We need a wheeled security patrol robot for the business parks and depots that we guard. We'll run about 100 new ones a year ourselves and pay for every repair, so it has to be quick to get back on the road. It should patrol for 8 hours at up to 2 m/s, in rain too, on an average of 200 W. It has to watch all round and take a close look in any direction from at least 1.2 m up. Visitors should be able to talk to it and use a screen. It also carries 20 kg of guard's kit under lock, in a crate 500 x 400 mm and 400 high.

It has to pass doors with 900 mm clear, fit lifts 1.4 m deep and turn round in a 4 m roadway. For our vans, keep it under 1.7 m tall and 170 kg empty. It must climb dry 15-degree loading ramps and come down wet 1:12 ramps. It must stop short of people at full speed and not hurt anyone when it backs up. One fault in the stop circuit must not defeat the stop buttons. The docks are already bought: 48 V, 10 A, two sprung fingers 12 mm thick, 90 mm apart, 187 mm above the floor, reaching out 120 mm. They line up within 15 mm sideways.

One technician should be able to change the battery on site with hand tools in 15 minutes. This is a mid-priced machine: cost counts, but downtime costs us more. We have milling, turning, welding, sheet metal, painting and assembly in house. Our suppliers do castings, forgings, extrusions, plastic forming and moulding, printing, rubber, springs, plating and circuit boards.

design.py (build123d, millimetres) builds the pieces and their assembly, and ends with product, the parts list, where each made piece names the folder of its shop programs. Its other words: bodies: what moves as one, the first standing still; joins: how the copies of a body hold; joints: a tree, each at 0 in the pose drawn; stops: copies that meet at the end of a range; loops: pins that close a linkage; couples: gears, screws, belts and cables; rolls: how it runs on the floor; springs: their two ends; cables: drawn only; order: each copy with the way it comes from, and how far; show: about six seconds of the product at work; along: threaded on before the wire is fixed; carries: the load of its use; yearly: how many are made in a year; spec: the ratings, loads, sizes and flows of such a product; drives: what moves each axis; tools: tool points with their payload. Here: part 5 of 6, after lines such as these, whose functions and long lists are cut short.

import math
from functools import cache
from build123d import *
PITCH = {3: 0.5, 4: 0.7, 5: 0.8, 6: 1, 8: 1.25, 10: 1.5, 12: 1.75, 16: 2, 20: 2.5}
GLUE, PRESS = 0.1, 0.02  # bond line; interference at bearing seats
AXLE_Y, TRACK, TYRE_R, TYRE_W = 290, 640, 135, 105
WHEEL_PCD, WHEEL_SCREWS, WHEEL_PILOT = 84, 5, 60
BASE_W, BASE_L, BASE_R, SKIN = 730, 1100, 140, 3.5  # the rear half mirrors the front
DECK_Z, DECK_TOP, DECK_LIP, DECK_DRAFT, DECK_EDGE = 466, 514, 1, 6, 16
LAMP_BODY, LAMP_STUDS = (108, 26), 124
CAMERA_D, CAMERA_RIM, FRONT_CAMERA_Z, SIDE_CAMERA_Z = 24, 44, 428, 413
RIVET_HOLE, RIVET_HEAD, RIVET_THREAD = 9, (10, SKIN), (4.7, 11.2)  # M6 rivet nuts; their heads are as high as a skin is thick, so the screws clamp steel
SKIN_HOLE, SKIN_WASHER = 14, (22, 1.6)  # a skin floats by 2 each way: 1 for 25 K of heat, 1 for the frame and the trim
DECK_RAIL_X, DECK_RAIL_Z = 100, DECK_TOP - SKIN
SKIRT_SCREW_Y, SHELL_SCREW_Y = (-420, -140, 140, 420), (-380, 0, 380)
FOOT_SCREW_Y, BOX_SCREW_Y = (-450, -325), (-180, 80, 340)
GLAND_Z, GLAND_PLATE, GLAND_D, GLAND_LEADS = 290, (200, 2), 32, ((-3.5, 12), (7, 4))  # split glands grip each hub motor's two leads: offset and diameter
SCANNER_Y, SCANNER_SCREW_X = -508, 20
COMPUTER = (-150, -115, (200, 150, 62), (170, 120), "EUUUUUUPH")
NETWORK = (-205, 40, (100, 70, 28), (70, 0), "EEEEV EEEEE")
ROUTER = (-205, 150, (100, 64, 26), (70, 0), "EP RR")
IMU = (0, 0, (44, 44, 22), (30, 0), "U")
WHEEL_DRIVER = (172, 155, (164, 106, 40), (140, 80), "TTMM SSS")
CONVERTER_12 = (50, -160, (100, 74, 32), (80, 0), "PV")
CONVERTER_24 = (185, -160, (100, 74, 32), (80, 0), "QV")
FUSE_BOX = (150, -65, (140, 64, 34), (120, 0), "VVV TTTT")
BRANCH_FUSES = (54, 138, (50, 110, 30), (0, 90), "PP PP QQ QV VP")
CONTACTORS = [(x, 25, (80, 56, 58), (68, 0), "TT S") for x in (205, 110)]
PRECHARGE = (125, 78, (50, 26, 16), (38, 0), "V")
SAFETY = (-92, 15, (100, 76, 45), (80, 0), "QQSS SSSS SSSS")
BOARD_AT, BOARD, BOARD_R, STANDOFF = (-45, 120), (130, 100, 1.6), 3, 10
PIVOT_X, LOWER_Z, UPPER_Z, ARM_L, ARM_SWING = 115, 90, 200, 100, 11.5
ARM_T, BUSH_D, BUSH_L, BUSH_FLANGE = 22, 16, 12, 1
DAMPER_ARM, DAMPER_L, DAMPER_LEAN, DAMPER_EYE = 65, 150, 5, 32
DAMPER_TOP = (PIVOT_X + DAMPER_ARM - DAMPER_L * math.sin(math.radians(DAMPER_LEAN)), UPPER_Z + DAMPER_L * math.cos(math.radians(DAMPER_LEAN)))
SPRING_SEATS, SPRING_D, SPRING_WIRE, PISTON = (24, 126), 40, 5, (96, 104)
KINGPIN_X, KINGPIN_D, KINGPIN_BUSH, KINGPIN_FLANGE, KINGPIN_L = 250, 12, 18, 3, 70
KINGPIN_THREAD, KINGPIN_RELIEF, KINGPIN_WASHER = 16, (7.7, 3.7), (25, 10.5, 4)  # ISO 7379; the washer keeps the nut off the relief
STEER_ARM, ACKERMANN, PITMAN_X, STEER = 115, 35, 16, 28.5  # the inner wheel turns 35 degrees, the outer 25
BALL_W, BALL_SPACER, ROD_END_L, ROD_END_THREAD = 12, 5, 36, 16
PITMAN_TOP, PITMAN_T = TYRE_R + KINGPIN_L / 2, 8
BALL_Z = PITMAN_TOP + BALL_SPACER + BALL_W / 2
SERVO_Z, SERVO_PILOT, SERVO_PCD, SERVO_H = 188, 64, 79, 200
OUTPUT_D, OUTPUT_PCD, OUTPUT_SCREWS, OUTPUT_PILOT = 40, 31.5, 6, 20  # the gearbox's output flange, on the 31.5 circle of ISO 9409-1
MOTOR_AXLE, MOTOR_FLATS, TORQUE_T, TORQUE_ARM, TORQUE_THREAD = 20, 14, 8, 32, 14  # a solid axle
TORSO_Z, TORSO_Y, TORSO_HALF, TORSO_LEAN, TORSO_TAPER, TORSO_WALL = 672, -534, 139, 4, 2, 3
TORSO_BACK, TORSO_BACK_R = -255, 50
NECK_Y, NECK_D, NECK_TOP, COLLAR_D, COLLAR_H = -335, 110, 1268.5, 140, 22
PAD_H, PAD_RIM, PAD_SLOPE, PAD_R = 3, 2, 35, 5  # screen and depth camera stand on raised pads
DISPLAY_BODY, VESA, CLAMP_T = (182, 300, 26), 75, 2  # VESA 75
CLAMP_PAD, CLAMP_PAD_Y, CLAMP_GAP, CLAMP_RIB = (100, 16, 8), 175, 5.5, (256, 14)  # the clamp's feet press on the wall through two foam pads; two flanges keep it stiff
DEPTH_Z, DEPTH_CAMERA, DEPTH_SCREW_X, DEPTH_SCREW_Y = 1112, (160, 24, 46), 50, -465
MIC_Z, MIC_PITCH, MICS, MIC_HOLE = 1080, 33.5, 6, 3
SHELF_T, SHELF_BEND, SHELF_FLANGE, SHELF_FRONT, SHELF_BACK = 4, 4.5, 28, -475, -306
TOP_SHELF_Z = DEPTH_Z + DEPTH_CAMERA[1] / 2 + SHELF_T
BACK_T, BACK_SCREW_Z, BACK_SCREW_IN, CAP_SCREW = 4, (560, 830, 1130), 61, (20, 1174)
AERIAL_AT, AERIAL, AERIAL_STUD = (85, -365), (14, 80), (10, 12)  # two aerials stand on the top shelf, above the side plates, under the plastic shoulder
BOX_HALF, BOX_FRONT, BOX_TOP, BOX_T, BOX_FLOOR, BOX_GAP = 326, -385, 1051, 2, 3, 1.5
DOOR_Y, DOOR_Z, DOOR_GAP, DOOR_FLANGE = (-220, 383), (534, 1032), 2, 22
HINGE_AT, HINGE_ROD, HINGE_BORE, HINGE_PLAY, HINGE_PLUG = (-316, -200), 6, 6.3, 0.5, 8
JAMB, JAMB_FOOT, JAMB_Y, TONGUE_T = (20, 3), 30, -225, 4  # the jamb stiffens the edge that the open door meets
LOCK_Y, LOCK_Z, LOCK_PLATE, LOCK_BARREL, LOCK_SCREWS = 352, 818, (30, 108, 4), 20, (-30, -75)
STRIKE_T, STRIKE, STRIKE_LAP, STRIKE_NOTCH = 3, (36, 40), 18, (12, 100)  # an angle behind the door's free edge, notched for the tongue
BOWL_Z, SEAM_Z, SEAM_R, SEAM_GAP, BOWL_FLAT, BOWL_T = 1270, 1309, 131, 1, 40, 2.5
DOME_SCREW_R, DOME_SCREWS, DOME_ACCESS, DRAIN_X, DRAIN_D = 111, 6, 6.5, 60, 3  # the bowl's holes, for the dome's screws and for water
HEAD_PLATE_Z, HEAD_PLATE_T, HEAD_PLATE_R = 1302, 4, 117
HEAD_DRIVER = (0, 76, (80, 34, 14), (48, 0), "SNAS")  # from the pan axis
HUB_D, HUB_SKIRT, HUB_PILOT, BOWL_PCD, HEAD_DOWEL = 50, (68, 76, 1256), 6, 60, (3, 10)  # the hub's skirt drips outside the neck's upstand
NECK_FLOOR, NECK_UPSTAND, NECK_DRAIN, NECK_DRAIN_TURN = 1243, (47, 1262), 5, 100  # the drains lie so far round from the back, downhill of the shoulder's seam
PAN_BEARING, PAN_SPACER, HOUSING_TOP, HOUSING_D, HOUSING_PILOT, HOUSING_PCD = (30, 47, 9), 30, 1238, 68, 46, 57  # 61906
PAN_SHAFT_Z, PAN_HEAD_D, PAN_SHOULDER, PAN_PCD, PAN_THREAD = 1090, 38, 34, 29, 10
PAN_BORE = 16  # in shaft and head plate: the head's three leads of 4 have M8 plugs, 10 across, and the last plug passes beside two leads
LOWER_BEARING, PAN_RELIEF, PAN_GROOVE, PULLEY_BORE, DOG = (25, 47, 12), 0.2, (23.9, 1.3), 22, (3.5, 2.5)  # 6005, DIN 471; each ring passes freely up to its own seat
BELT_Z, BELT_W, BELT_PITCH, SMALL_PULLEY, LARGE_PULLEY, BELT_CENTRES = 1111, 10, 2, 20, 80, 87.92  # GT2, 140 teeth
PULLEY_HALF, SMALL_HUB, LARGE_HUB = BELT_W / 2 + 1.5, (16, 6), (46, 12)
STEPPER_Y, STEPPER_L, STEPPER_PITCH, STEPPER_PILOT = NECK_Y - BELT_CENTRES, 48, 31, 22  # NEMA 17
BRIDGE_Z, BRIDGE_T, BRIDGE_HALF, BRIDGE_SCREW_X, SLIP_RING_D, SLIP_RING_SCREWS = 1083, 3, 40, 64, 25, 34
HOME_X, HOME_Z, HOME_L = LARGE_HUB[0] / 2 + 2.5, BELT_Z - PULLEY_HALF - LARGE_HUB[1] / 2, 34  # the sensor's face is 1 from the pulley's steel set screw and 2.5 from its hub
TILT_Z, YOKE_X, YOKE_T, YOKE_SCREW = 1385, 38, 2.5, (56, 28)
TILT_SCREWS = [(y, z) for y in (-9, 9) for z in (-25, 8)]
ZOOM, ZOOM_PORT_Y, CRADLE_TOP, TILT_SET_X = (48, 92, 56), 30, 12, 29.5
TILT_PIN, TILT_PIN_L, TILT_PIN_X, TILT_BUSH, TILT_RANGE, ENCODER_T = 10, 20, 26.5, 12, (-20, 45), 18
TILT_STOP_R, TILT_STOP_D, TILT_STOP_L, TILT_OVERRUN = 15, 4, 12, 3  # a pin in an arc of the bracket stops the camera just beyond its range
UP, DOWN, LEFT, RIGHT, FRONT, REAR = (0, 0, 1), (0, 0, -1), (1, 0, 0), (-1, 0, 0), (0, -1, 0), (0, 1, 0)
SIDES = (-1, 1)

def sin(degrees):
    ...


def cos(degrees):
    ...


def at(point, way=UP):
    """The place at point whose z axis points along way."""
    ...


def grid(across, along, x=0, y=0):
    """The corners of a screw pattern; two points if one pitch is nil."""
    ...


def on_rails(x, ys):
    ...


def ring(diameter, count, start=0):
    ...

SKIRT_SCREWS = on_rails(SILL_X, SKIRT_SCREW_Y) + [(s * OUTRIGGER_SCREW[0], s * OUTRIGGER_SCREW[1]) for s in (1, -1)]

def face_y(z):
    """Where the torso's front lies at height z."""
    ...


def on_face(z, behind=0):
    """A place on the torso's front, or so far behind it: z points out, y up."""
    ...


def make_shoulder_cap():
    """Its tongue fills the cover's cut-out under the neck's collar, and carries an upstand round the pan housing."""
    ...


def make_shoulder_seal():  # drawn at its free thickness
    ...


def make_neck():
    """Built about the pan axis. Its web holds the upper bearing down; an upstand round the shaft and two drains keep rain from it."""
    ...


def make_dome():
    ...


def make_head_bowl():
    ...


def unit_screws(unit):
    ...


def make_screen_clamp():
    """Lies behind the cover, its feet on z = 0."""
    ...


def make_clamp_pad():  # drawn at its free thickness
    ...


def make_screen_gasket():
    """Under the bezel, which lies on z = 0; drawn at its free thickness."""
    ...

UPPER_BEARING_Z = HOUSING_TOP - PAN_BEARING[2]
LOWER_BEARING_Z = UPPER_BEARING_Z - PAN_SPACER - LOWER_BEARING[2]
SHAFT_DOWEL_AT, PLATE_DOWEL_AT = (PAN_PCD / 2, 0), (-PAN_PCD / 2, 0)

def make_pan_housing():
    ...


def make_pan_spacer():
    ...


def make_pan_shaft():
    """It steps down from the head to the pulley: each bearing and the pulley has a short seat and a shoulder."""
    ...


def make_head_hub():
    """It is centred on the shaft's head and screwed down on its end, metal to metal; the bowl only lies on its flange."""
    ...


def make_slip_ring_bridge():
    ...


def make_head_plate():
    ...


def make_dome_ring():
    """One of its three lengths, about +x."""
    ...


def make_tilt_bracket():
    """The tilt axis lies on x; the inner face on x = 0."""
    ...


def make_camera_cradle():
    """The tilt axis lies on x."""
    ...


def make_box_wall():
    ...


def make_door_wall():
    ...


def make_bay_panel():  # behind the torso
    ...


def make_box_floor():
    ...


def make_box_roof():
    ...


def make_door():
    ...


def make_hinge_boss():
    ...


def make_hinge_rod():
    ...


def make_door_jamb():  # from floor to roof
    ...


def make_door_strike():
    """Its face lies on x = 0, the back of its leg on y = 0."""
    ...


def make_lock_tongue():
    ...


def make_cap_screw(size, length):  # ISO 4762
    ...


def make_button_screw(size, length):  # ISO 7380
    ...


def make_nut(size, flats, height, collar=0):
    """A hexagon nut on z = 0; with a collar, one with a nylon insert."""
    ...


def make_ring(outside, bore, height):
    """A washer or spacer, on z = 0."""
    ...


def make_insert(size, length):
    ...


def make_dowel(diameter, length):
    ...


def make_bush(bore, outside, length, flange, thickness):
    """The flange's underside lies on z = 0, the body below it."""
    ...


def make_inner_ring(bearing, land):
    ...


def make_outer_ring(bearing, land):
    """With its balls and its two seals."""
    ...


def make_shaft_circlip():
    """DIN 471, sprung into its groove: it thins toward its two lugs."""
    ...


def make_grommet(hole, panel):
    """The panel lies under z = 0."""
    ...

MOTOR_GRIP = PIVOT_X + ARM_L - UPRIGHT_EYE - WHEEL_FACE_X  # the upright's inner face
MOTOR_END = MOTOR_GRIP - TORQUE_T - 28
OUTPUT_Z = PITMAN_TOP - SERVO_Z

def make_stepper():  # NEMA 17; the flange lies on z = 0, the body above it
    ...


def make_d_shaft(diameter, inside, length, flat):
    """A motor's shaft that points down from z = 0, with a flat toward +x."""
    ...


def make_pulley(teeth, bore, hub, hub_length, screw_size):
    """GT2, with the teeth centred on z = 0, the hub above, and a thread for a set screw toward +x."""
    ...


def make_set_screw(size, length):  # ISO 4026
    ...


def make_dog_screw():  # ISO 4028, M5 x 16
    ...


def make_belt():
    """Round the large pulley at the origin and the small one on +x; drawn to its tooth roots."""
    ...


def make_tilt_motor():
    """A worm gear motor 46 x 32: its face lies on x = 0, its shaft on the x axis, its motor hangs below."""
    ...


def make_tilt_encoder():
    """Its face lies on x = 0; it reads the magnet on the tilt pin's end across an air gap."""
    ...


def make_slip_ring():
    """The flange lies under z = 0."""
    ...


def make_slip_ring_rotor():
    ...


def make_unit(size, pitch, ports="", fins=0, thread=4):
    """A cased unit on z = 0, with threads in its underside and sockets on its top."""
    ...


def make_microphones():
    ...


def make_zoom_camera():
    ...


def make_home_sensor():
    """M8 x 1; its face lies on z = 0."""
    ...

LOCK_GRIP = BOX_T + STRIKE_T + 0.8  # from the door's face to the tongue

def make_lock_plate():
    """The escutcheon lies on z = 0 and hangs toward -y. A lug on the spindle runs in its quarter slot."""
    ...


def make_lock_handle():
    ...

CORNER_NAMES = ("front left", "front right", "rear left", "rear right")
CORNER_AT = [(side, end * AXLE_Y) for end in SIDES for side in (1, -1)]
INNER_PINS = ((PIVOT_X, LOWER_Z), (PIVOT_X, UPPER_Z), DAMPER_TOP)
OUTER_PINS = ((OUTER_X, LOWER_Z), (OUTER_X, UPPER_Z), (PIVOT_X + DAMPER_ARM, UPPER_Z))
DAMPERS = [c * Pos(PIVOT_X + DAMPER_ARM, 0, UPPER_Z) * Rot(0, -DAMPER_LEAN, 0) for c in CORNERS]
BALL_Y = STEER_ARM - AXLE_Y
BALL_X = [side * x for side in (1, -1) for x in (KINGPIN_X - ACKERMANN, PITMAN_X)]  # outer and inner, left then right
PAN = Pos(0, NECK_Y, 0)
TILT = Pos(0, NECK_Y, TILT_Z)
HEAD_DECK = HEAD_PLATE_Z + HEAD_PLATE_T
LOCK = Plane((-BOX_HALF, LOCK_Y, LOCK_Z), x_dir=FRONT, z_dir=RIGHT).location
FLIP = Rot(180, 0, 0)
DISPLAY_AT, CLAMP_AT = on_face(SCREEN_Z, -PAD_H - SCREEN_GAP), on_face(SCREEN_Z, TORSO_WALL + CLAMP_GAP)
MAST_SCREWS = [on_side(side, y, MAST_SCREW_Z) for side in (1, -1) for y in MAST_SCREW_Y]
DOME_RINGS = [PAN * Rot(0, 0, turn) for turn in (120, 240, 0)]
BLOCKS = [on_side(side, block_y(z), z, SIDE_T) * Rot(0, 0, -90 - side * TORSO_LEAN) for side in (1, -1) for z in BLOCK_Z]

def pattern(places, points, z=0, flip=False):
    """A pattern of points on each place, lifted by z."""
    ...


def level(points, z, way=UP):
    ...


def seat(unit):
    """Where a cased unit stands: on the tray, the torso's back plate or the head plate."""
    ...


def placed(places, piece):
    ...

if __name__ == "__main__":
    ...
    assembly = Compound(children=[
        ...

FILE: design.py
        DISPLAY_AT * make_screen_gasket(),  # Screen gasket-1
        CLAMP_AT * make_screen_clamp(),  # Screen clamp-1
        *placed(pattern([CLAMP_AT], grid(0, 2 * CLAMP_PAD_Y)), make_clamp_pad()),  # Clamp pad
        *placed(pattern([DISPLAY_AT], grid(VESA, VESA), -DISPLAY_BODY[2] - CLAMP_T, True), make_button_screw(4, 8)),  # Display screw

        on_face(MIC_Z, TORSO_WALL + GLUE) * make_microphones(),  # Microphones-1
        make_shoulder_cap(),  # Shoulder cap-1
        make_shoulder_seal(),  # Shoulder seal-1
        *placed([at((s * CAP_SCREW[0], TORSO_BACK, CAP_SCREW[1]), REAR) for s in SIDES], make_button_screw(4, 12)),  # Cap screw
        PAN * make_neck(),  # Neck-1
        *placed(pattern([PAN], ring(HOUSING_PCD, 3, 90), NECK_FLOOR), make_cap_screw(4, 12)),  # Neck screw

        PAN * make_pan_housing(),  # Pan housing-1
        *placed(pattern([PAN], ring(HOUSING_PCD, 4, 45), TOP_SHELF_Z - SHELF_T, True), make_cap_screw(4, 12)),  # Housing screw
        PAN * Pos(0, 0, UPPER_BEARING_Z) * make_inner_ring(PAN_BEARING, 35),  # Pan bearing inner-1
        PAN * Pos(0, 0, UPPER_BEARING_Z) * make_outer_ring(PAN_BEARING, 35),  # Pan bearing outer-1
        PAN * Pos(0, 0, LOWER_BEARING_Z) * make_inner_ring(LOWER_BEARING, 32),  # Lower bearing inner-1
        PAN * Pos(0, 0, LOWER_BEARING_Z) * make_outer_ring(LOWER_BEARING, 32),  # Lower bearing outer-1
        PAN * Pos(0, 0, LOWER_BEARING_Z + LOWER_BEARING[2]) * make_pan_spacer(),  # Pan spacer-1
        PAN * make_pan_shaft(),  # Pan shaft-1
        PAN * Pos(0, 0, LOWER_BEARING_Z - 1.25) * make_shaft_circlip(),  # Pan circlip-1
        at((0, NECK_Y, BELT_Z), DOWN) * make_pulley(LARGE_PULLEY, PULLEY_BORE, *LARGE_HUB, 5),  # Pan pulley-1
        at((PULLEY_BORE / 2 - DOG[1] + 16, NECK_Y, HOME_Z), LEFT) * make_dog_screw(),  # Pan set screw-1
        Pos(0, STEPPER_Y, TOP_SHELF_Z) * make_stepper(),  # Pan motor-1
        Pos(0, STEPPER_Y, TOP_SHELF_Z) * make_d_shaft(5, 9.9, 24, 20),  # Pan motor shaft-1
        *placed(level(grid(STEPPER_PITCH, STEPPER_PITCH, y=STEPPER_Y), TOP_SHELF_Z - SHELF_T, DOWN), make_cap_screw(3, 8)),  # Pan motor screw
        Pos(0, STEPPER_Y, BELT_Z) * make_pulley(SMALL_PULLEY, 5, *SMALL_HUB, 3),  # Motor pulley-1
        at((7, STEPPER_Y, BELT_Z + PULLEY_HALF + SMALL_HUB[1] / 2), LEFT) * make_set_screw(3, 5),  # Motor set screw-1
        PAN * Pos(0, 0, BELT_Z) * Rot(0, 0, -90) * make_belt(),  # Belt-1
        PAN * make_slip_ring_bridge(),  # Slip ring bridge-1
        *placed(pattern([PAN], grid(2 * BRIDGE_SCREW_X, 0), TOP_SHELF_Z - SHELF_T - BRIDGE_T, True), make_cap_screw(4, 8)),  # Bridge screw
        PAN * Pos(0, 0, BRIDGE_Z) * make_slip_ring(),  # Slip ring-1
        PAN * Pos(0, 0, BRIDGE_Z) * make_slip_ring_rotor(),  # Slip ring rotor-1
        *placed(pattern([PAN], grid(SLIP_RING_SCREWS, 0), BRIDGE_Z - 2.5, True), make_cap_screw(3, 6)),  # Slip ring screw
        at((HOME_X, NECK_Y, HOME_Z), LEFT) * make_home_sensor(),  # Home sensor-1
        *placed([at((BRIDGE_HALF, NECK_Y, HOME_Z), RIGHT), at((BRIDGE_HALF + BRIDGE_T, NECK_Y, HOME_Z), LEFT)], make_nut(8, 13, 4)),  # Sensor nut

        PAN * make_head_bowl(),  # Head bowl-1
        *placed(pattern([PAN], ring(BOWL_PCD, 4), BOWL_Z + BOWL_T), make_button_screw(3, 8)),  # Bowl screw
        PAN * make_head_hub(),  # Head hub-1
        *placed([PAN * Pos(*SHAFT_DOWEL_AT, BOWL_Z - HEAD_DOWEL[1] / 2), PAN * Pos(*PLATE_DOWEL_AT, HEAD_DECK - HEAD_DOWEL[1])], make_dowel(*HEAD_DOWEL)),  # Head dowel
        PAN * Pos(0, 0, HEAD_PLATE_Z) * make_head_plate(),  # Head plate-1
        PAN * Pos(0, 0, HEAD_DECK) * make_grommet(PAN_BORE, HEAD_PLATE_T),  # Head grommet-1
        *placed(pattern([PAN], ring(PAN_PCD, 4, 45), HEAD_DECK), make_cap_screw(4, 45)),  # Head screw
        seat(HEAD_DRIVER) * make_unit(*HEAD_DRIVER[2:]),  # Head driver-1
        *placed(pattern([PAN], unit_screws(HEAD_DRIVER), HEAD_PLATE_Z, True), make_button_screw(4, 10)),  # Head driver screw
        *placed([TILT * Rot(0, 0, turn) * Pos(YOKE_X, 0, 0) for turn in (0, 180)], make_tilt_bracket()),  # Tilt bracket
        *placed(pattern([PAN], grid(2 * YOKE_SCREW[0], 2 * YOKE_SCREW[1])[::-1], HEAD_DECK + YOKE_T), make_cap_screw(4, 8)),  # Bracket screw
        TILT * Pos(YOKE_X + YOKE_T, 0, 0) * make_tilt_motor(),  # Tilt motor-1
        TILT * at((YOKE_X + YOKE_T, 0, 0), LEFT) * Rot(0, 0, 90) * make_d_shaft(6, 24, 14, 11),  # Tilt motor shaft-1
        *placed([TILT * at((YOKE_X, y, z), RIGHT) for y, z in TILT_SCREWS], make_button_screw(3, 6)),  # Tilt motor screw
        TILT * make_camera_cradle(),  # Camera cradle-1
        TILT * at((-TILT_PIN_X, 0, 0), RIGHT) * make_dowel(TILT_PIN, TILT_PIN_L),  # Tilt pin-1
        TILT * at((-TILT_PIN_X - TILT_PIN_L - GLUE, 0, 0), RIGHT) * make_dowel(6, 3),  # Tilt magnet-1
        TILT * at((TILT_STOP_L - 2 - YOKE_X, 0, -TILT_STOP_R), RIGHT) * make_dowel(TILT_STOP_D, TILT_STOP_L),  # Tilt stop-1
        TILT * at((-YOKE_X, 0, 0), LEFT) * make_bush(TILT_PIN, TILT_BUSH, 10, 18, BUSH_FLANGE),  # Tilt bush-1
        TILT * Rot(0, 0, 180) * Pos(YOKE_X + YOKE_T, 0, 0) * make_tilt_encoder(),  # Tilt encoder-1
        *placed([TILT * at((-YOKE_X, y, z), LEFT) for y, z in TILT_SCREWS], make_button_screw(3, 6)),  # Encoder screw
        TILT * Pos(TILT_SET_X, 0, CRADLE_TOP) * make_insert(3, 4),  # Cradle insert-1
        TILT * Pos(TILT_SET_X, 0, 2.5 + 10) * make_set_screw(3, 10),  # Cradle set screw-1
        TILT * make_zoom_camera(),  # Zoom camera-1
        *placed(pattern([TILT], grid(24, 0), -ZOOM[2] / 2 - 5, True), make_cap_screw(3, 10)),  # Zoom screw
        *placed(DOME_RINGS, make_dome_ring()),  # Dome ring
        *placed(pattern([PAN], ring(2 * DOME_SCREW_R, DOME_SCREWS, 90), HEAD_DECK, True), make_insert(3, 6)),  # Dome insert
        PAN * make_dome(),  # Dome-1
        *placed(pattern([PAN], ring(2 * DOME_SCREW_R, DOME_SCREWS, 90), HEAD_PLATE_Z, True), make_cap_screw(3, 10)),  # Dome screw

        make_box_floor(),  # Box floor-1
        make_box_wall(),  # Box wall-1
        make_door_wall(),  # Door wall-1
        make_bay_panel(),  # Bay panel-1
        make_box_roof(),  # Box roof-1
        *placed([at((*HINGE_AT, DOOR_Z[0] - HINGE_PLAY), DOWN), at((*HINGE_AT, DOOR_Z[1] + HINGE_PLAY), UP)], make_hinge_boss()),  # Hinge boss
        Pos(BOX_T - BOX_HALF, DOOR_Y[1] - STRIKE_LAP, sum(DOOR_Z) / 2) * make_door_strike(),  # Door strike-1
        Pos(BOX_T - BOX_HALF, JAMB_Y, DECK_TOP + BOX_FLOOR) * make_door_jamb(),  # Door jamb-1
        *placed(level(on_rails(DECK_RAIL_X, BOX_SCREW_Y), DECK_TOP + BOX_FLOOR), make_button_screw(6, 20)),  # Box screw
        make_door(),  # Door-1
        Pos(*HINGE_AT, DECK_TOP + BOX_FLOOR) * make_hinge_rod(),  # Hinge rod-1
        Pos(*HINGE_AT, BOX_TOP) * make_set_screw(8, HINGE_PLUG),  # Hinge plug-1
        LOCK * make_lock_plate(),  # Lock plate-1
        LOCK * make_lock_handle(),  # Lock handle-1
        *placed(pattern([LOCK], [(0, y) for y in LOCK_SCREWS], -BOX_T, True), make_button_screw(4, 6)),  # Lock screw
        LOCK * Pos(0, 0, -LOCK_GRIP - TONGUE_T) * Rot(0, 0, 180) * make_lock_tongue(),  # Lock tongue-1
        LOCK * Pos(0, 0, -LOCK_GRIP - TONGUE_T) * FLIP * make_ring(12, 4.3, 1),  # Tongue washer-1
        LOCK * Pos(0, 0, -LOCK_GRIP - TONGUE_T - 1) * FLIP * make_button_screw(4, 8),  # Tongue screw-1
    ])


# ---------------------------------------------------------------- the product
def one(*names):
    return [f"{name}-1" for name in names]


def every(name, count, first=1):
    return [f"{name}-{first + k}" for k in range(count)]


def nth(name, k, per=1):
    """The k-th set, from 0, of per copies."""
    return every(name, per, k * per + 1)


def made(names, material, finish):
    return {name: {"folder": name.lower().replace(" ", "_"), "material": material, "finish": finish} for name in names}


def standard(size, *names):
    return {name: {"bought": size} for name in names}


def thread(size, start, end, male=False, pitch=None):
    return {"male": male, "d": size, "pitch": pitch or PITCH[size], "from": list(start), "to": list(end)}


def threads(size, points, start, end):
    return [thread(size, (*p, start), (*p, end)) for p in points]


def bought(what, material, finish, grams, tapped=(), **more):
    return {"bought": what, "material": material, "finish": finish, "grams": grams, **({"threads": list(tapped)} if tapped else {}), **more}


def cased(what, finish, grams, pitch):
    return bought(what, "aluminium", finish, grams, threads(4, grid(*pitch), 0, 8))


STEEL, STRONG_STEEL, SHEET, ALLOY = "mild steel S235", "structural steel S355", "aluminium 5052-H32", "aluminium 6061-T6"
WHITE, BLACK = "#f4f1e8 paint", "black paint"
HUB_MOTOR = "geared hub motor 48 V 500 W, 42 A peak, 5:1, with encoder and spring-applied brake 48 V 12 W, axle of hardened 42CrMo4"
WHEEL = "pneumatic wheel 10.5 x 4.00-6, 150 kg, inner tube with bent valve"
# The springs carry each axle's share of the sprung mass at ride height, with half the payload in the box
FRONT_DAMPER = "coil-over damper 150 mm, stroke 26, eyes 14, with bump rubber, spring 40 N/mm, free length 116"
REAR_DAMPER = "coil-over damper 150 mm, stroke 26, eyes 14, with bump rubber, spring 30 N/mm, free length 116"
STEERING_SERVO = "integrated servo motor 48 V 200 W with planetary gearbox 100:1 and absolute encoder, CAN with its terminator, IP65"
ROD_END = "rod end SI 8 T/K, female M8, PTFE lined"
STEPPER = "hybrid stepper motor NEMA 17 x 48, 0.55 N m, 2 A, 5 mm shaft with a flat 20 long"
TILT_MOTOR = "worm gear motor 24 V 6 rpm with encoder, 1.5 N m, 46 x 32, shaft 6 mm"
SLIP_RING = "capsule slip ring 25 mm, 12 ways 2 A: Ethernet, 24 V and CAN, on leads with M8 plugs"
PAN_BEARING_NAME = "sealed ball bearing 61906, 30 x 47 x 9"
SCANNER = "2D laser scanner with field outputs, four switched fields to 5 m, Ethernet, PoE 48 V 2 W"
LIDAR = "16-line lidar, Ethernet, PoE 48 V 9 W"
CAMERA = "flush network camera 2 MP, PoE 3 W, M24 barrel"
LAMP = "amber LED lamp 12 V 3 W, six LEDs"
STOP = "one-piece emergency stop button for a 22 mm hole, IP65, latching, 2 NC"
MAIN_SWITCH = "battery isolator switch 22 mm, 60 V 150 A, M8 studs"
RELEASE_SWITCH = "key-type selector switch for a 22 mm hole, IP65, 60 V 3 A, 2 changeover and 2 NC"
DISPLAY = "13.3 inch touch display 12 V 10 W, HDMI, USB touch, panel mount"
HANDLE = "cabinet handle lock, quarter turn, keyed, with detent"
PLASTIC_BUSH = bought("flanged plain bush 14 x 16 x 12, flange 22, plastic", "filled pa6 with solid lubricant", "dark grey plastic", 1.1)
SKIN_SCREW = bought("button head screw M6 x 16 with captive washer 22 x 1.6", "steel", "zinc steel", 9, [thread(6, (0, 0, 0), (0, 0, SKIN_WASHER[1] - 16), True)])
RIVET_NUT = bought("steel rivet nut M6 with spacer head 10 x 3.5, hole 9, grip 0.5 to 3", "zinc steel", "zinc steel", 4.3, threads(6, [(0, 0)], -RIVET_THREAD[0], -RIVET_THREAD[1]))
CAMERA_THREAD = [thread(CAMERA_D, (0, 0, 0), (0, 0, -21), True, 1.5)]
SWITCH_THREAD = [thread(22, (0, 0, 0), (0, 0, -14), True, 1.5)]

PIECES = {
    **made(["Bulkhead", "Sill", "Shell rail", "Deck rail", "Servo plate", "Gland plate", "Ledge", "Battery tray", "Outrigger", "Mudguard", "Recess tray"], STEEL, BLACK),
    **made(["Brace", "Pivot gusset", "End gusset", "Battery stand", "Battery keeper"], STEEL, BLACK),
    **made(["End plate", "Bumper bar", "Rear bar"], STRONG_STEEL, BLACK),
    **made(["Left knuckle", "Right knuckle"], STRONG_STEEL, "zinc steel"),
    **made(["Torque plate"], "wear steel 450 HB", "zinc steel"),
    **made(["Steering arm", "Torso foot", "Top shelf", "Slip ring bridge", "Lock tongue"], STEEL, "zinc steel"),
    **made(["Stub axle", "Tie rod"], "steel C45", "zinc steel"),
    **made(["Wishbone", "Front upright", "Rear upright", "Bumper post"], ALLOY, "black anodised aluminium"),
    **made(["Front hub", "Hub spacer", "Damper spacer", "Pan housing", "Pan spacer", "Pan shaft", "Head hub"], ALLOY, "aluminium"),
    **made(["Equipment tray", "Panel frame", "Lidar shelf", "Back plate", "Screen clamp", "Head plate", "Tilt bracket"], SHEET, "aluminium"),
    **made(["Front partition", "Rear partition"], SHEET, "aluminium"),
    **made(["Left wheel house", "Right wheel house"], SHEET, BLACK),
    **made(["Service panel"], SHEET, WHITE),
    **made(["Left side", "Right side"], SHEET, "#8c8a80 paint"),
    **made(["Box floor", "Box wall", "Door wall", "Bay panel", "Box roof", "Door", "Door strike", "Door jamb"], SHEET, "#e9e7df paint"),
    **made(["Hinge boss"], ALLOY, "#e9e7df paint"),
    **made(["Hinge rod"], "stainless steel 304", "stainless steel"),
    **made(["Inner sleeve", "Outer sleeve"], "alloy steel 42CrMo4", "nickel"),
    **made(["Charging contact"], "copper", "nickel"),
    **made(["Base shell", "Deck", "Torso cover", "Head bowl"], "ABS", WHITE),
    **made(["Skirt"], "ABS", "black plastic"),
    **made(["Lamp band", "Rear band"], "acrylic", "#0a0a0a plastic"),
    **made(["Dome"], "PC", "#0a0a0a plastic"),  # smoked: the camera looks through it
    **made(["Shoulder cap", "Side pod", "Corner pod"], "ABS", WHITE),
    **made(["Neck", "Waist liner", "Contact block", "Camera cradle"], "ASA", "black plastic"),
    **made(["Cover block", "Dome ring", "Vent baffle", "Air duct", "Harness collar"], "ABS", "black plastic"),
    **made(["Vent gasket", "Screen gasket"], "foam", "black rubber"),  # closed-cell EPDM, self-adhesive
    **made(["Panel seal"], "rubber EPDM", "black rubber"),
    **made(["Control board"], "FR4", "green plastic"),
    **made(["Rear post"], ALLOY, "black anodised aluminium"),

    # Screws that clamp metal to metal, and have no lock nut, go in with medium thread locker; none is used at ABS, ASA or PC
    **standard("ISO4762 M3x6", "Speaker screw", "Slip ring screw"),
    **standard("ISO4762 M3x8", "Pan motor screw"),
    **standard("ISO4762 M3x10", "Depth screw", "Zoom screw", "Dome screw"),
    **standard("ISO4762 M4x6", "Recess screw", "Driver screw"),
    **standard("ISO4762 M4x8", "Tray screw", "Bridge screw", "Bracket screw", "Baffle screw"),
    **standard("ISO4762 M4x12", "Housing screw", "Neck screw"),
    **standard("ISO4762 M4x30", "Fan screw"),
    **standard("ISO4762 M4x35", "Duct screw"),
    **standard("ISO4762 M4x45", "Head screw"),
    **standard("ISO4762 M5x12", "Servo screw"),
    **standard("ISO4762 M5x16", "Arm screw"),
    **standard("ISO4762 M6x12", "Stub screw", "Battery screw", "Lidar screw"),
    **standard("ISO4762 M6x16", "Wheel screw"),
    **standard("ISO4762 M6x20", "Foot screw"),
    **standard("ISO4762 M8x20", "Torque screw"),
    **standard("ISO4762 M8x25", "Inner ball screw"),
    **standard("ISO4762 M8x35", "Outer ball screw"),
    **standard("ISO4762 M8x75", "Outer pin"),
    **standard("ISO4762 M8x90", "Bumper screw"),
    **standard("ISO4762 M8x100", "Rear bar screw"),
    **standard("ISO4762 M8x140", "Inner pin"),
    **standard("ISO7380 M3x6", "Standoff screw", "Board screw", "Tilt motor screw", "Encoder screw"),
    **standard("ISO7380 M3x8", "Scanner screw", "Bowl screw"),
    **standard("ISO7380 M4x5", "House screw", "Partition screw"),
    **standard("ISO7380 M4x6", "Lock screw", "Clip screw"),
    **standard("ISO7380 M4x8", "Side screw", "Back screw", "Liner screw", "Display screw", "Tongue screw"),
    **standard("ISO7380 M4x10", "Unit screw", "Head driver screw", "Panel screw"),
    **standard("ISO7380 M4x12", "Cap screw", "Side clip screw"),
    **standard("ISO7380 M6x12", "Mast screw"),
    **standard("ISO7380 M6x20", "Box screw"),
    **standard("TAPPING 2.9x13", "Block screw"),
    **standard("ISO4026 M3x5", "Motor set screw"),
    **standard("ISO4026 M3x10", "Cradle set screw"),
    **standard("ISO4026 M8x8", "Hinge plug"),
    **standard("ISO10511 M4", "Lamp nut", "Side clip nut"),
    **standard("ISO7040 M8", "Inner pin nut", "Outer pin nut", "Ball nut"),
    **standard("ISO7040 M10", "Kingpin nut"),
    **standard("ISO7040 M20", "Axle nut"),
    **standard("ISO4035 M8", "Jam nut"),
    **standard("ISO4035 M8x1", "Sensor nut"),
    **standard("ISO4035 M10x1", "Aerial nut"),
    **standard("ISO7089 M8", "Bumper washer", "Pin washer"),
    **standard("CLINCH M6", "Battery nut", "Mast nut"),
    **standard("ISO2338 3x10", "Head dowel"),
    **standard("ISO2338 4x12", "Lidar dowel", "Tilt stop"),
    **standard("ISO2338 10x20", "Tilt pin"),
    **standard("MAGNET 6x3", "Tilt magnet"),  # magnetised across
    **standard("INSERT M3x4", "Cradle insert"),
    **standard("INSERT M3x6", "Dome insert"),
    **standard("INSERT M4x8", "Block insert"),
    **standard("BEARING 6204", "Wheel bearing inner", "Wheel bearing outer"),
    **standard("BEARING 6005", "Lower bearing inner", "Lower bearing outer"),
    "Pan bearing inner": bought(PAN_BEARING_NAME, "bearing steel", "steel", 15),
    "Pan bearing outer": bought(PAN_BEARING_NAME, "bearing steel", "steel", 33),
    "Shim": bought("shim washer 8.4 x 22 x 0.5, from a set of 0.2 to 0.8", "stainless spring steel 301", "stainless steel", 1.3),
    **dict.fromkeys(("Wishbone bush", "Upright bush"), PLASTIC_BUSH),
    "Tilt bush": bought("flanged plain bush 10 x 12 x 10, flange 18, plastic", "filled pa6 with solid lubricant", "dark grey plastic", 0.7),
    "Kingpin bush": bought("flanged sintered bush 12 x 18 x 20, flange 24 x 3", "sintered bronze", "bronze", 22),
    "Kingpin": bought("shoulder screw 12 x 70, M10, ISO 7379, 12.9", "alloy steel 12.9", "blackened steel", 85,
                      [thread(10, (0, 0, -KINGPIN_L - KINGPIN_RELIEF[1]), (0, 0, -KINGPIN_L - KINGPIN_THREAD), True)]),
    "Kingpin washer": bought("thick washer DIN 7349 M10", "steel", "zinc steel", 12),
    "Pan set screw": bought("dog-point set screw ISO 4028 M5 x 16", "steel", "blackened steel", 2, [thread(5, (0, 0, 0), (0, 0, DOG[1] - 16), True)]),
    "Contact screw": bought("countersunk tapping screw ISO 7050 2.9 x 13", "stainless steel", "stainless steel", 0.6, [thread(2.9, (0, 0, -1.6), (0, 0, -13), True, -1.1)]),
    **dict.fromkeys(("Skirt screw", "Shell screw"), SKIN_SCREW),
    "Hub circlip": bought("bore circlip DIN 472 47 x 1.75, groove 49.5 x 1.85", "spring steel", "blackened steel", 6, flexible=True),
    "Pan circlip": bought("shaft circlip DIN 471 25 x 1.2, groove 23.9 x 1.3", "spring steel", "blackened steel", 1.9, flexible=True),
    "Hub nut": bought("self-locking flanged nut DIN 6926 M12, class 8", "steel", "zinc steel", 22, threads(12, [(0, 0)], 0, 16)),
    "Grommet": bought("slit cable grommet, hole 18, panel 4", "rubber EPDM", "black rubber", 1.3),
    "Head grommet": bought("slit cable grommet, hole 16, panel 4", "rubber EPDM", "black rubber", 1.2),
    "Partition grommet": bought("slit cable grommet, hole 18, panel 1.2", "rubber EPDM", "black rubber", 1),
    "Shoulder seal": bought("self-adhesive closed-cell foam strip 8 x 8, cut to length", "foam", "black rubber", 4),
    "Frame bond": bought("elastic polyurethane adhesive from a cartridge, bed 2 thick", "polyurethane rubber", "black rubber", 32),
    "Block bond": bought("elastic polyurethane adhesive from a cartridge, bed 1 thick", "polyurethane rubber", "black rubber", 1),
    "Clamp pad": bought("self-adhesive closed-cell foam strip 16 x 8, 100 long", "foam", "black rubber", 2),
    "Side clip": bought("rubber-lined P-clip 4 x 10, DIN 3016", "zinc steel", "zinc steel", 4),
    "Harness grommet": bought("slit cable grommet, hole 36, panel 4", "rubber EPDM", "black rubber", 2.6),
    "Cable clip": bought("rubber-lined P-clip 20 x 15, DIN 3016", "zinc steel", "zinc steel", 11),
    "Gland": bought("split cable gland M32 x 1.5 for leads with plugs, insert 12 and 4, IP66", "pa6", "black plastic", 26, [thread(GLAND_D, (0, 0, 0), (0, 0, -12), True, 1.5)]),
    "Gland nut": bought("lock nut for a cable gland M32 x 1.5", "pa6", "black plastic", 5, [thread(GLAND_D, (0, 0, 0), (0, 0, 7), pitch=1.5)]),
    **dict.fromkeys(("Skirt nut", "Shell nut", "Deck nut"), RIVET_NUT),
    "Diamond pin": bought("diamond locating pin 4 x 12, shank m6, head g6 with lands 0.8 wide, hardened", "stainless steel 420", "stainless steel", 1),
    "Lidar washer": bought("large washer ISO 7093 M6", "steel", "zinc steel", 3),
    "Tongue washer": bought("large washer ISO 7093 M4", "steel", "zinc steel", 1),
    "Ball spacer": bought("spacer sleeve 8.2 x 12 x 5", "steel", "zinc steel", 2),
    "Standoff": bought("hexagon standoff M3 x 10, tapped through", "brass", "nickel", 2, threads(3, [(0, 0)], 0, STANDOFF)),
    "Camera nut": bought("panel nut M24 x 1.5", "pa6", "black plastic", 3, [thread(CAMERA_D, (0, 0, 0), (0, 0, 5), pitch=1.5)]),
    "Switch nut": bought("panel nut M22 x 1.5", "pa6", "black plastic", 3, [thread(22, (0, 0, 0), (0, 0, 6), pitch=1.5)]),

    "Rim": bought(WHEEL, "aluminium", "#2b2d2f paint", 620),
    "Tyre": bought(WHEEL, "rubber", "black rubber", 1350),
    "Hub motor stator": bought(HUB_MOTOR, "steel", "steel", 3000, [thread(MOTOR_AXLE, (0, 0, MOTOR_END), (0, 0, MOTOR_GRIP - TORQUE_T + 3), True)]),
    "Hub motor rotor": bought(HUB_MOTOR, "aluminium", BLACK, 2000, threads(6, ring(WHEEL_PCD, WHEEL_SCREWS), 0, -14)),
    **{f"{name} {part}": bought(unit, *looks) for name, unit in (("Damper", FRONT_DAMPER), ("Rear damper", REAR_DAMPER)) for part, *looks in (
        ("body", "aluminium", BLACK, 130), ("rod", "steel", "chrome", 110), ("spring", "spring steel", "red paint", 150), ("rubber", "polyurethane rubber", "black rubber", 8))},
    "Steering servo": bought(STEERING_SERVO, "aluminium", BLACK, 2300, threads(5, ring(SERVO_PCD, 4, 45), 0, 10)),
    "Servo output": bought(STEERING_SERVO, "steel", "steel", 300, threads(5, ring(OUTPUT_PCD, OUTPUT_SCREWS), OUTPUT_Z, OUTPUT_Z + 10)),
    "Rod end": bought(ROD_END, "zinc steel", "zinc steel", 33, [thread(8, (ROD_END_L, 0, 0), (ROD_END_L - ROD_END_THREAD, 0, 0))]),
    "Rod end ball": bought(ROD_END, "bearing steel", "chrome", 10),
    "Pan motor": bought(STEPPER, "steel", BLACK, 360, threads(3, grid(STEPPER_PITCH, STEPPER_PITCH), 0, 4.5)),
    "Pan motor shaft": bought(STEPPER, "steel", "steel", 5),
    "Pan pulley": bought("GT2 pulley, 80 teeth, for a 10 mm belt, bore 22", "aluminium 6061", "aluminium", 90, [thread(5, *[(d / 2, 0, BELT_Z - HOME_Z) for d in (LARGE_HUB[0], PULLEY_BORE)])]),
    "Motor pulley": bought("GT2 pulley, 20 teeth, for a 10 mm belt, bore 5", "aluminium 6061", "aluminium", 7, [thread(3, (8, 0, 9.5), (2.5, 0, 9.5))]),
    "Belt": bought("GT2 timing belt, 10 wide, endless, 280 long, 140 teeth", "rubber", "black rubber", 3, flexible=True),
    "Slip ring": bought(SLIP_RING, "pa6", "black plastic", 30),
    "Slip ring rotor": bought(SLIP_RING, "pa6", "black plastic", 12),
    "Home sensor": bought("inductive proximity sensor M8 x 1, 24 V, 2 mm", "brass", "nickel", 12, [thread(8, (0, 0, 0), (0, 0, HOME_L), True, 1)]),
    "Tilt motor": bought(TILT_MOTOR, "zinc alloy", "zinc steel", 160, [thread(3, (0, *p), (5, *p)) for p in TILT_SCREWS]),
    "Tilt motor shaft": bought(TILT_MOTOR, "steel", "steel", 9),
    "Tilt encoder": bought("absolute magnetic encoder 5 V, 14 bit, without a shaft", "pa6", "black plastic", 20, [thread(3, (0, *p), (5, *p)) for p in TILT_SCREWS]),

    "Battery": bought("lithium battery pack 48 V 40 Ah in a sealed steel case, 100 A peak, with 125 A fuse, a 5 A outlet, BMS, protection and thermistor", "steel", "#27477a paint", 15000),
    "Computer": cased("passively cooled industrial computer 12 V 45 W, with HDMI", "#3a3d42 paint", 2200, COMPUTER[3]),
    "Network switch": cased("9-port gigabit PoE Ethernet switch with voltage booster, 24 to 57 V in, 6 W", "#3a3d42 paint", 380, NETWORK[3]),
    "Router": cased("4G and Wi-Fi router 12 V 5 W with two SMA sockets", BLACK, 280, ROUTER[3]),
    "Aerial": bought("4G and Wi-Fi stub aerial 14 x 80, stud M10 x 1, on a coaxial lead with an SMA plug", "ABS", "black plastic", 25,
                     [thread(AERIAL_STUD[0], (0, 0, 0), (0, 0, -AERIAL_STUD[1]), True, 1)]),
    "Inertial unit": cased("inertial measurement unit, USB", "red paint", 60, IMU[3]),
    "Wheel driver": cased("two-channel brushless motor driver 48 V 2 x 50 A, CAN, with safe torque off, an enable for each direction and a brake chopper", BLACK, 900, WHEEL_DRIVER[3]),
    "Converter 12 V": cased("DC converter 48 V to 12 V 20 A", "aluminium", 420, CONVERTER_12[3]),
    "Converter 24 V": cased("DC converter 48 V to 24 V 5 A", "aluminium", 380, CONVERTER_24[3]),
    "Fuse box": cased("fuse box 58 V, drive fuse 100 A and fuses of 10, 5 and 3 A, with return bus", "black plastic", 260, FUSE_BOX[3]),
    "Branch fuses": cased("blade fuse block 58 V with three feeds and seven fuses, 2 to 10 A", "black plastic", 120, BRANCH_FUSES[3]),
    "Contactor": cased("DC contactor 60 V 150 A with mirror contact, coil 24 V 2 W", "black plastic", 350, CONTACTORS[0][3]),
    "Precharge resistor": cased("precharge resistor 47 ohm in an aluminium case, for pulses of 10 J", "aluminium", 40, PRECHARGE[3]),
    "Safety controller": cased("two-channel safety controller 24 V 4 W, PL d, with inputs for 8k2 edges and fused force-guided relay outputs 60 V 2 A", "yellow plastic", 380, SAFETY[3]),
    "Pan driver": bought("stepper driver 24 V 2 A, with home input; CAN and 24 V loop through", "aluminium", BLACK, 150),
    "Amplifier": bought("USB audio amplifier 24 V 2 x 5 W", "aluminium", "aluminium", 130),
    "Head driver": cased("DC motor driver 24 V 2 A with inputs for two encoders, CAN with its terminator", "#27477a paint", 42, HEAD_DRIVER[3]),
    "Fan": bought("axial fan 80 x 80 x 25 with finger guards, 12 V 2 W, 64 m3/h", "pbt", "black plastic", 75),
    "Scanner": bought(SCANNER, "aluminium", "#4a4a40 paint", 90, threads(3, grid(2 * SCANNER_SCREW_X, 0), 0, 8)),
    "Scanner window": bought(SCANNER, "PC", "#12302e plastic", 50),
    "Scanner light": bought(SCANNER, "PC", "#30ff70 plastic", 0.1),
    "Safety edge": bought("pressure-sensitive safety edge 27 x 15 x 496, 8k2 terminated, self-adhesive", "rubber EPDM", "black rubber", 220),
    "Rear bumper": bought("pressure-sensitive foam safety bumper 36 x 88 x 716, trips at 10 and gives 55 more under 250 N, 8k2 terminated, self-adhesive", "foam", "black rubber", 650),
    "Lamp": bought(LAMP, "aluminium", BLACK, 90, [thread(4, (*p, 0), (*p, -11), True) for p in grid(LAMP_STUDS, 0)]),
    "Lamp lens": bought(LAMP, "PC", "#e8a020 plastic", 6),
    "Front camera": bought(CAMERA, "aluminium", BLACK, 45, CAMERA_THREAD),
    "Camera": bought(CAMERA, "aluminium", WHITE, 45, CAMERA_THREAD),
    "Camera lens": bought(CAMERA, "glass", "#101418 plastic", 3),
    "Probe": bought("twin ultrasonic probe 5 V, IP67, self-adhesive", "ABS", "white plastic", 18),
    "Stop button": bought(STOP, "pa6", "yellow plastic", 45, SWITCH_THREAD),
    "Stop head": bought(STOP, "pa6", "red plastic", 14),
    "Main switch": bought(MAIN_SWITCH, "pa6", "black plastic", 140, [thread(22, (0, 0, 0), (0, 0, SKIN + 11), True, 1.5)]),
    "Switch knob": bought(MAIN_SWITCH, "pa6", "red plastic", 5),
    "Release switch": bought(RELEASE_SWITCH, "pa6", "black plastic", 50, SWITCH_THREAD),
    "Release knob": bought(RELEASE_SWITCH, "zinc alloy", "chrome", 8),
    "Display": bought(DISPLAY, "aluminium", BLACK, 1100, threads(4, grid(VESA, VESA), -DISPLAY_BODY[2], 8 - DISPLAY_BODY[2])),
    "Display panel": bought(DISPLAY, "glass", "#eef6f4 plastic", 140),
    "Depth camera": bought("depth camera, USB 2.5 W", "ABS", "#0a0a0a plastic", 280, threads(3, grid(2 * DEPTH_SCREW_X, 0, y=DEPTH_SCREW_Y - face_y(DEPTH_Z) + PAD_H), 12, 5)),
    "Microphones": bought("six-microphone array, USB, on foam tape", "ABS", "black plastic", 25),
    "Speaker": bought("waterproof loudspeaker 2.5 inch, 4 ohm, 5 W", "PP", "black plastic", 150),

    "Lidar": bought(LIDAR, "aluminium", "#b8ab92 paint", 800, threads(6, [(0, 0)], 0, 10)),
    "Lidar window": bought(LIDAR, "PC", "#0c1c1a plastic", 40),
    "Zoom camera": bought("network zoom camera block 20x, PoE 48 V 5 W", "aluminium", "#3a3d42 paint", 280, threads(3, grid(24, 0), -ZOOM[2] / 2, 7 - ZOOM[2] / 2)),
    "Lock plate": bought(HANDLE, "zinc alloy", "chrome", 70, threads(4, [(0, y) for y in LOCK_SCREWS], 0, LOCK_PLATE[2])),
    "Lock handle": bought(HANDLE, "zinc alloy", "chrome", 70, threads(4, [(0, 0)], 0.2 - LOCK_GRIP - TONGUE_T, 9.2 - LOCK_GRIP - TONGUE_T)),
}

BODIES, JOINTS, LOOPS, STOPS, SPRINGS, JOINS = {"frame": one("Bulkhead")}, [], [], [], [], []


def joint(name, on, moves, copies, point, axis, kind="hinge", **more):
    BODIES[moves] = copies
    JOINTS.append({"name": name, "type": kind, "on": on, "moves": moves, "at": list(point), "axis": list(axis), **more})


def join(how, first, others):
    JOINS.extend([first, other, how] for other in others)


INNER_BALLS = [f"{name}-{k}" for name in ("Rod end ball", "Ball spacer") for k in (2, 4)] + every("Inner ball screw", 2)
joint("steering", "frame", "steering arm", one("Servo output", "Steering arm") + every("Arm screw", OUTPUT_SCREWS) + INNER_BALLS, (0, -AXLE_Y, PITMAN_TOP), UP, range=[-STEER, STEER])
UPRIGHTS = every("Front upright", 2) + every("Rear upright", 2)
KNUCKLES = one("Left knuckle", "Right knuckle")
DAMPER_PARTS = [[f"{name} {part}-{k}" for part in ("body", "rod", "spring", "rubber")] for name in ("Damper", "Rear damper") for k in (1, 2)]
for k, (corner, (side, y)) in enumerate(zip(CORNER_NAMES, CORNER_AT)):
    lower, upper, carrier, damper, rod, knuckle_body, wheel = [f"{corner} {part}" for part in ("lower arm", "upper arm", "upright", "damper", "damper rod", "knuckle", "wheel")]
    pin = lambda point: (side * point[0], y, point[1])
    bump, arms, bushes = (0, -side, 0), nth("Wishbone", k, 2), nth("Wishbone bush", k, 4)
    pivots, front = list(zip(*[nth(name, k, 3) for name in ("Outer sleeve", "Outer pin", "Outer pin nut", "Pin washer")], nth("Pin washer", k + 4, 3))), k < 2
    cylinder, piston, spring, rubber = DAMPER_PARTS[k]
    joint(f"{corner} suspension", "frame", lower, [arms[0], *bushes[:2], *pivots[0]], pin(INNER_PINS[0]), bump, range=[-ARM_SWING, ARM_SWING])
    joint(f"{corner} upper pivot", "frame", upper, [arms[1], *bushes[2:], *pivots[1], *pivots[2]], pin(INNER_PINS[1]), bump)
    carried = nth("Kingpin bush", k, 2) if front else [f"{n}-{k - 1}" for n in ("Hub motor stator", "Torque plate", "Torque screw", "Axle nut")]
    joint(f"{corner} outer pivot", lower, carrier, [UPRIGHTS[k], *nth("Upright bush", k, 4), *carried], pin(OUTER_PINS[0]), bump)
    joint(f"{corner} damper eye", "frame", damper, [cylinder, spring], pin(DAMPER_TOP), bump)
    joint(f"{corner} damper stroke", damper, rod, [piston, rubber], pin(OUTER_PINS[2]), (-side * sin(DAMPER_LEAN), 0, cos(DAMPER_LEAN)), "slide")
    LOOPS += [{"between": [carrier, upper], "at": pin(OUTER_PINS[1]), "axis": bump}, {"between": [rod, upper], "at": pin(OUTER_PINS[2]), "axis": bump}]
    STOPS += [{"joint": f"{corner} suspension", "at": end * ARM_SWING, "between": [copy, cylinder]} for end, copy in zip(SIDES, (piston, rubber))]
    SPRINGS.append({"copy": spring, **{end: [body, tuple((DAMPERS[k] * Pos(0, 0, z)).position)] for end, body, z in zip(("from", "to"), (rod, damper), SPRING_SEATS)}})
    join("press", arms[0], bushes[:2])  # all bushes are sold oversize for their reamed seats, and drawn as pressed in
    join("press", arms[1], bushes[2:])
    join("press", UPRIGHTS[k], nth("Upright bush", k, 4))
    rolling = nth("Rim", k) + nth("Tyre", k) + nth("Wheel screw", k, WHEEL_SCREWS)
    if front:
        ball = 2 * k + 1
        steered = [f"{n}-{k + 1}" for n in ("Kingpin", "Kingpin washer", "Kingpin nut", "Stub axle", "Hub spacer", "Hub nut", "Outer ball screw", "Ball nut")]
        joint(f"{corner} kingpin", carrier, knuckle_body, [KNUCKLES[k], *steered, *nth("Stub screw", k, 4), *nth("Wheel bearing inner", k, 2), f"Rod end ball-{ball}",
            f"Ball spacer-{ball}"], pin((KINGPIN_X, TYRE_R)), UP)
        joint(wheel, knuckle_body, wheel, rolling + nth("Front hub", k) + nth("Hub circlip", k) + nth("Wheel bearing outer", k, 2), pin((TRACK / 2, TYRE_R)), LEFT)
        joint(f"{corner} tie ball", "steering arm", f"{corner} tie rod", nth("Tie rod", k) + nth("Rod end", k, 2) + nth("Jam nut", k, 2), (side * PITMAN_X, BALL_Y, BALL_Z), UP, "ball")
        LOOPS.append({"between": [f"{corner} tie rod", knuckle_body], "type": "ball", "at": (BALL_X[2 * k], BALL_Y, BALL_Z), "axis": UP})
        join("press", UPRIGHTS[k], nth("Kingpin bush", k, 2))
        join("press", f"Front hub-{k + 1}", nth("Wheel bearing outer", k, 2))
    else:
        joint(wheel, carrier, wheel, rolling + nth("Hub motor rotor", k - 2), pin((TRACK / 2, TYRE_R)), LEFT)

HEAD = one("Pan shaft", "Pan bearing inner", "Lower bearing inner", "Pan circlip", "Pan pulley", "Pan set screw", "Slip ring rotor", "Head bowl", "Head hub", "Head plate", "Head grommet")
HEAD += one("Head driver", "Tilt motor", "Tilt bush", "Tilt encoder", "Dome") + every("Dome ring", 3) + every("Dome insert", DOME_SCREWS) + every("Dome screw", DOME_SCREWS)
HEAD += [copy for name in ("Head dowel", "Head driver screw", "Tilt bracket") for copy in every(name, 2)]
HEAD += [copy for name in ("Head screw", "Bowl screw", "Bracket screw", "Tilt motor screw", "Encoder screw") for copy in every(name, 4)]
joint("pan", "frame", "head", HEAD, (0, NECK_Y, BOWL_Z), UP)
joint("pan motor", "frame", "pan rotor", one("Pan motor shaft", "Motor pulley", "Motor set screw"), (0, STEPPER_Y, BELT_Z), UP)
joint("tilt", "head", "camera", one("Tilt motor shaft", "Camera cradle", "Cradle insert", "Cradle set screw", "Tilt pin", "Tilt magnet", "Tilt stop", "Zoom camera") + every("Zoom screw", 2),
      (0, NECK_Y, TILT_Z), RIGHT, range=list(TILT_RANGE))
DOOR_OPENS = round(2 * math.degrees(math.atan((HINGE_AT[1] - DOOR_Y[0] + DOOR_GAP) / (BOX_HALF + HINGE_AT[0]))))  # until it meets the wall's edge
joint("door", "frame", "door", one("Door", "Lock plate") + every("Lock screw", 2), (*HINGE_AT, DOOR_Z[0]), UP, range=[0, DOOR_OPENS], after={"lock": 90}, holds_by="hand")
joint("lock", "door", "lock", one("Lock handle", "Lock tongue", "Tongue washer", "Tongue screw"), (-BOX_HALF, LOCK_Y, LOCK_Z), RIGHT, range=[0, 90], holds_by=one("Lock plate", "Lock handle"))
STOPS += [{"joint": "door", "at": 0, "between": one("Door", "Door strike")}, {"joint": "door", "at": DOOR_OPENS, "between": one("Door", "Door wall")}]
STOPS += [{"joint": "lock", "at": turn, "between": one("Lock handle", "Lock plate")} for turn in (0, 90)]

for bulkhead in every("Bulkhead", 4):  # MAG fillet welds, in a jig that pins sills and rails by their holes
    join("weld", bulkhead, every("Sill", 2) + every("Shell rail", 2) + every("Deck rail", 2))
for plate in every("End plate", 2):
    join("weld", plate, every("Sill", 2) + every("Deck rail", 2))
for k in range(4):
    end, sill = k // 2, f"Sill-{k % 2 + 1}"
    join("weld", f"Mudguard-{k + 1}", nth("Bulkhead", end, 2))
    join("weld", f"Pivot gusset-{k + 1}", [sill, f"Bulkhead-{2 + end}"])
    join("weld", f"End gusset-{k + 1}", [sill, f"Bulkhead-{1 + 3 * end}", f"End plate-{1 + end}"])
    join("weld", f"Brace-{k + 1}", [sill, f"Deck rail-{k % 2 + 1}", f"End gusset-{k + 1}"])
    join("snap", f"Bulkhead-{k + 1}", nth("Harness grommet", k, 2))
join("weld", "Servo plate-1", every("Bulkhead", 2))
join("weld", "Ledge-1", ["Bulkhead-2"])
join("weld", "Ledge-2", ["Bulkhead-3"])
join("weld", "Gland plate-1", every("Bulkhead", 2, 3))
join("weld", "Battery tray-1", every("Battery stand", 2) + every("Outrigger", 2) + one("Battery keeper"))
join("press", "Battery tray-1", every("Battery nut", 2))  # clinched: the sheet flows into their grooves
join("press", "Torso foot-1", every("Mast nut", len(MAST_SCREWS)))
for k in range(2):
    join("weld", f"Sill-{k + 1}", [f"Outrigger-{2 - k}", f"Battery stand-{k + 1}"])
    join("crimp", f"Outrigger-{k + 1}", nth("Skirt nut", 2 * len(SKIRT_SCREW_Y) + k))  # all rivet nuts are upset behind the wall, after coating
    for tube, nut, ys in (("Sill", "Skirt nut", SKIRT_SCREW_Y), ("Shell rail", "Shell nut", SHELL_SCREW_Y), ("Deck rail", "Deck nut", FOOT_SCREW_Y + BOX_SCREW_Y)):
        join("crimp", f"{tube}-{k + 1}", nth(nut, k, len(ys)))
for lid, boss in zip(one("Box floor", "Box roof"), every("Hinge boss", 2)):  # TIG, dressed flush outside
    join("weld", lid, one("Box wall", "Door wall", "Bay panel") + [boss])
    join("weld", boss, one("Door wall"))
join("weld", "Bay panel-1", one("Box wall", "Door wall"))
join("weld", "Door wall-1", one("Box wall", "Door strike"))
join("weld", "Door jamb-1", one("Door wall", "Box floor", "Box roof"))
# The bands, probes, bumpers, microphones, seals and the far side's wedge sit on adhesive tape; the other bonds are cement or structural adhesive
join("glue", "Base shell-1", one("Lamp band", "Rear band") + ["Side pod-2"] + every("Corner pod", 2) + every("Probe", 2))
join("glue", "Frame bond-1", one("Panel frame", "Base shell"))
for carrier, soft in (("Bumper bar", "Safety edge"), ("Rear bar", "Rear bumper"), ("Vent baffle", "Vent gasket"), ("Panel frame", "Panel seal"), ("Display", "Screen gasket"),
                      ("Shoulder cap", "Shoulder seal")):
    join("glue", f"{carrier}-1", one(soft))
join("glue", "Screen clamp-1", every("Clamp pad", 2))
join("snap", "Front partition-1", every("Partition grommet", 2))
join("glue", "Service panel-1", one("Side pod"))
for k, wedge in enumerate(every("Side pod", 2) + every("Corner pod", 2)):
    join("glue", wedge, nth("Probe", k + 2))
join("glue", "Deck-1", one("Harness collar"))
join("glue", "Torso cover-1", every("Block bond", len(BLOCKS)) + one("Microphones"))
for k in range(len(BLOCKS)):
    join("glue", f"Cover block-{k + 1}", nth("Block bond", k))
    join("press", f"Cover block-{k + 1}", nth("Block insert", k))  # all knurled inserts are melted in
join("press", "Lidar shelf-1", one("Lidar dowel", "Diamond pin"))  # the diamond pin's lands stand square to the line between the two
join("press", "Pan shaft-1", one("Pan bearing inner", "Lower bearing inner", "Head dowel"))
join("press", "Head hub-1", ["Head dowel-2"])
join("glue", "Pan shaft-1", one("Slip ring rotor"))  # a bead of silicone, which lets go when the slip ring is changed
for k, panel in enumerate(["End plate-1"] * 2 + ["End plate-2"] * 3 + one("Top shelf")):
    join("snap", panel, nth("Grommet", k))
join("snap", "Head plate-1", one("Head grommet"))
join("press", "Tilt bracket-2", one("Tilt bush"))
join("press", "Camera cradle-1", one("Cradle insert"))
join("glue", "Camera cradle-1", one("Tilt pin", "Tilt stop"))
join("glue", "Tilt pin-1", one("Tilt magnet"))
join("glue", "Display-1", one("Display panel"))
for k in range(3):
    join("press", f"Dome ring-{k + 1}", nth("Dome insert", k, 2))
join("glue", "Dome-1", every("Dome ring", 3))


def put(copies, way=None, travel=30, **more):
    return {"put": [copies] if isinstance(copies, str) else copies, **({"from": list(way), "travel": travel} if way else {}), **more}


def group(name, steps, way, travel=30, **more):
    """Built aside, then put in as one."""
    return [{"group": name, "steps": steps}, put("@" + name, way, travel, **more)]


def out_of(place, sign=1):
    return tuple(sign * Plane(place).z_dir)


def frame_steps():
    gusseted = every("Pivot gusset", 4) + every("End gusset", 4)
    battery_tray = [put("Battery tray-1"), put(every("Battery nut", 2), DOWN), put("Battery keeper-1", UP)]
    return [
        put(every("Bulkhead", 4)), put(every("Sill", 2), DOWN, 60), put(every("Deck rail", 2), UP, 60), put("Shell rail-1", RIGHT, 60), put("Shell rail-2", LEFT, 60),
        put(one("Servo plate", "Gland plate"), LEFT, 450), put("Ledge-1", REAR, 60), put("Ledge-2", FRONT, 60), put(gusseted[::2], RIGHT, 100), put(gusseted[1::2], LEFT, 100),
        put(every("Brace", 2), FRONT, 130), put(every("Brace", 2, 3), REAR, 130), put(every("Battery stand", 2), UP),
        *group("battery tray", battery_tray, None, path=[(0, 0, 10), (600, 0, 0)]),
        put(every("Outrigger", 2), DOWN, 120), put("End plate-1", FRONT), put("End plate-2", REAR), put(every("Mudguard", 4), DOWN),
        put(every("Skirt nut", len(SKIRT_SCREWS)), DOWN), put(every("Shell nut", 6) + every("Deck nut", 10), UP), put(every("Gland", 2), DOWN), put(every("Gland nut", 2), UP),
        put(every("Harness grommet", 8), REAR, 20)]
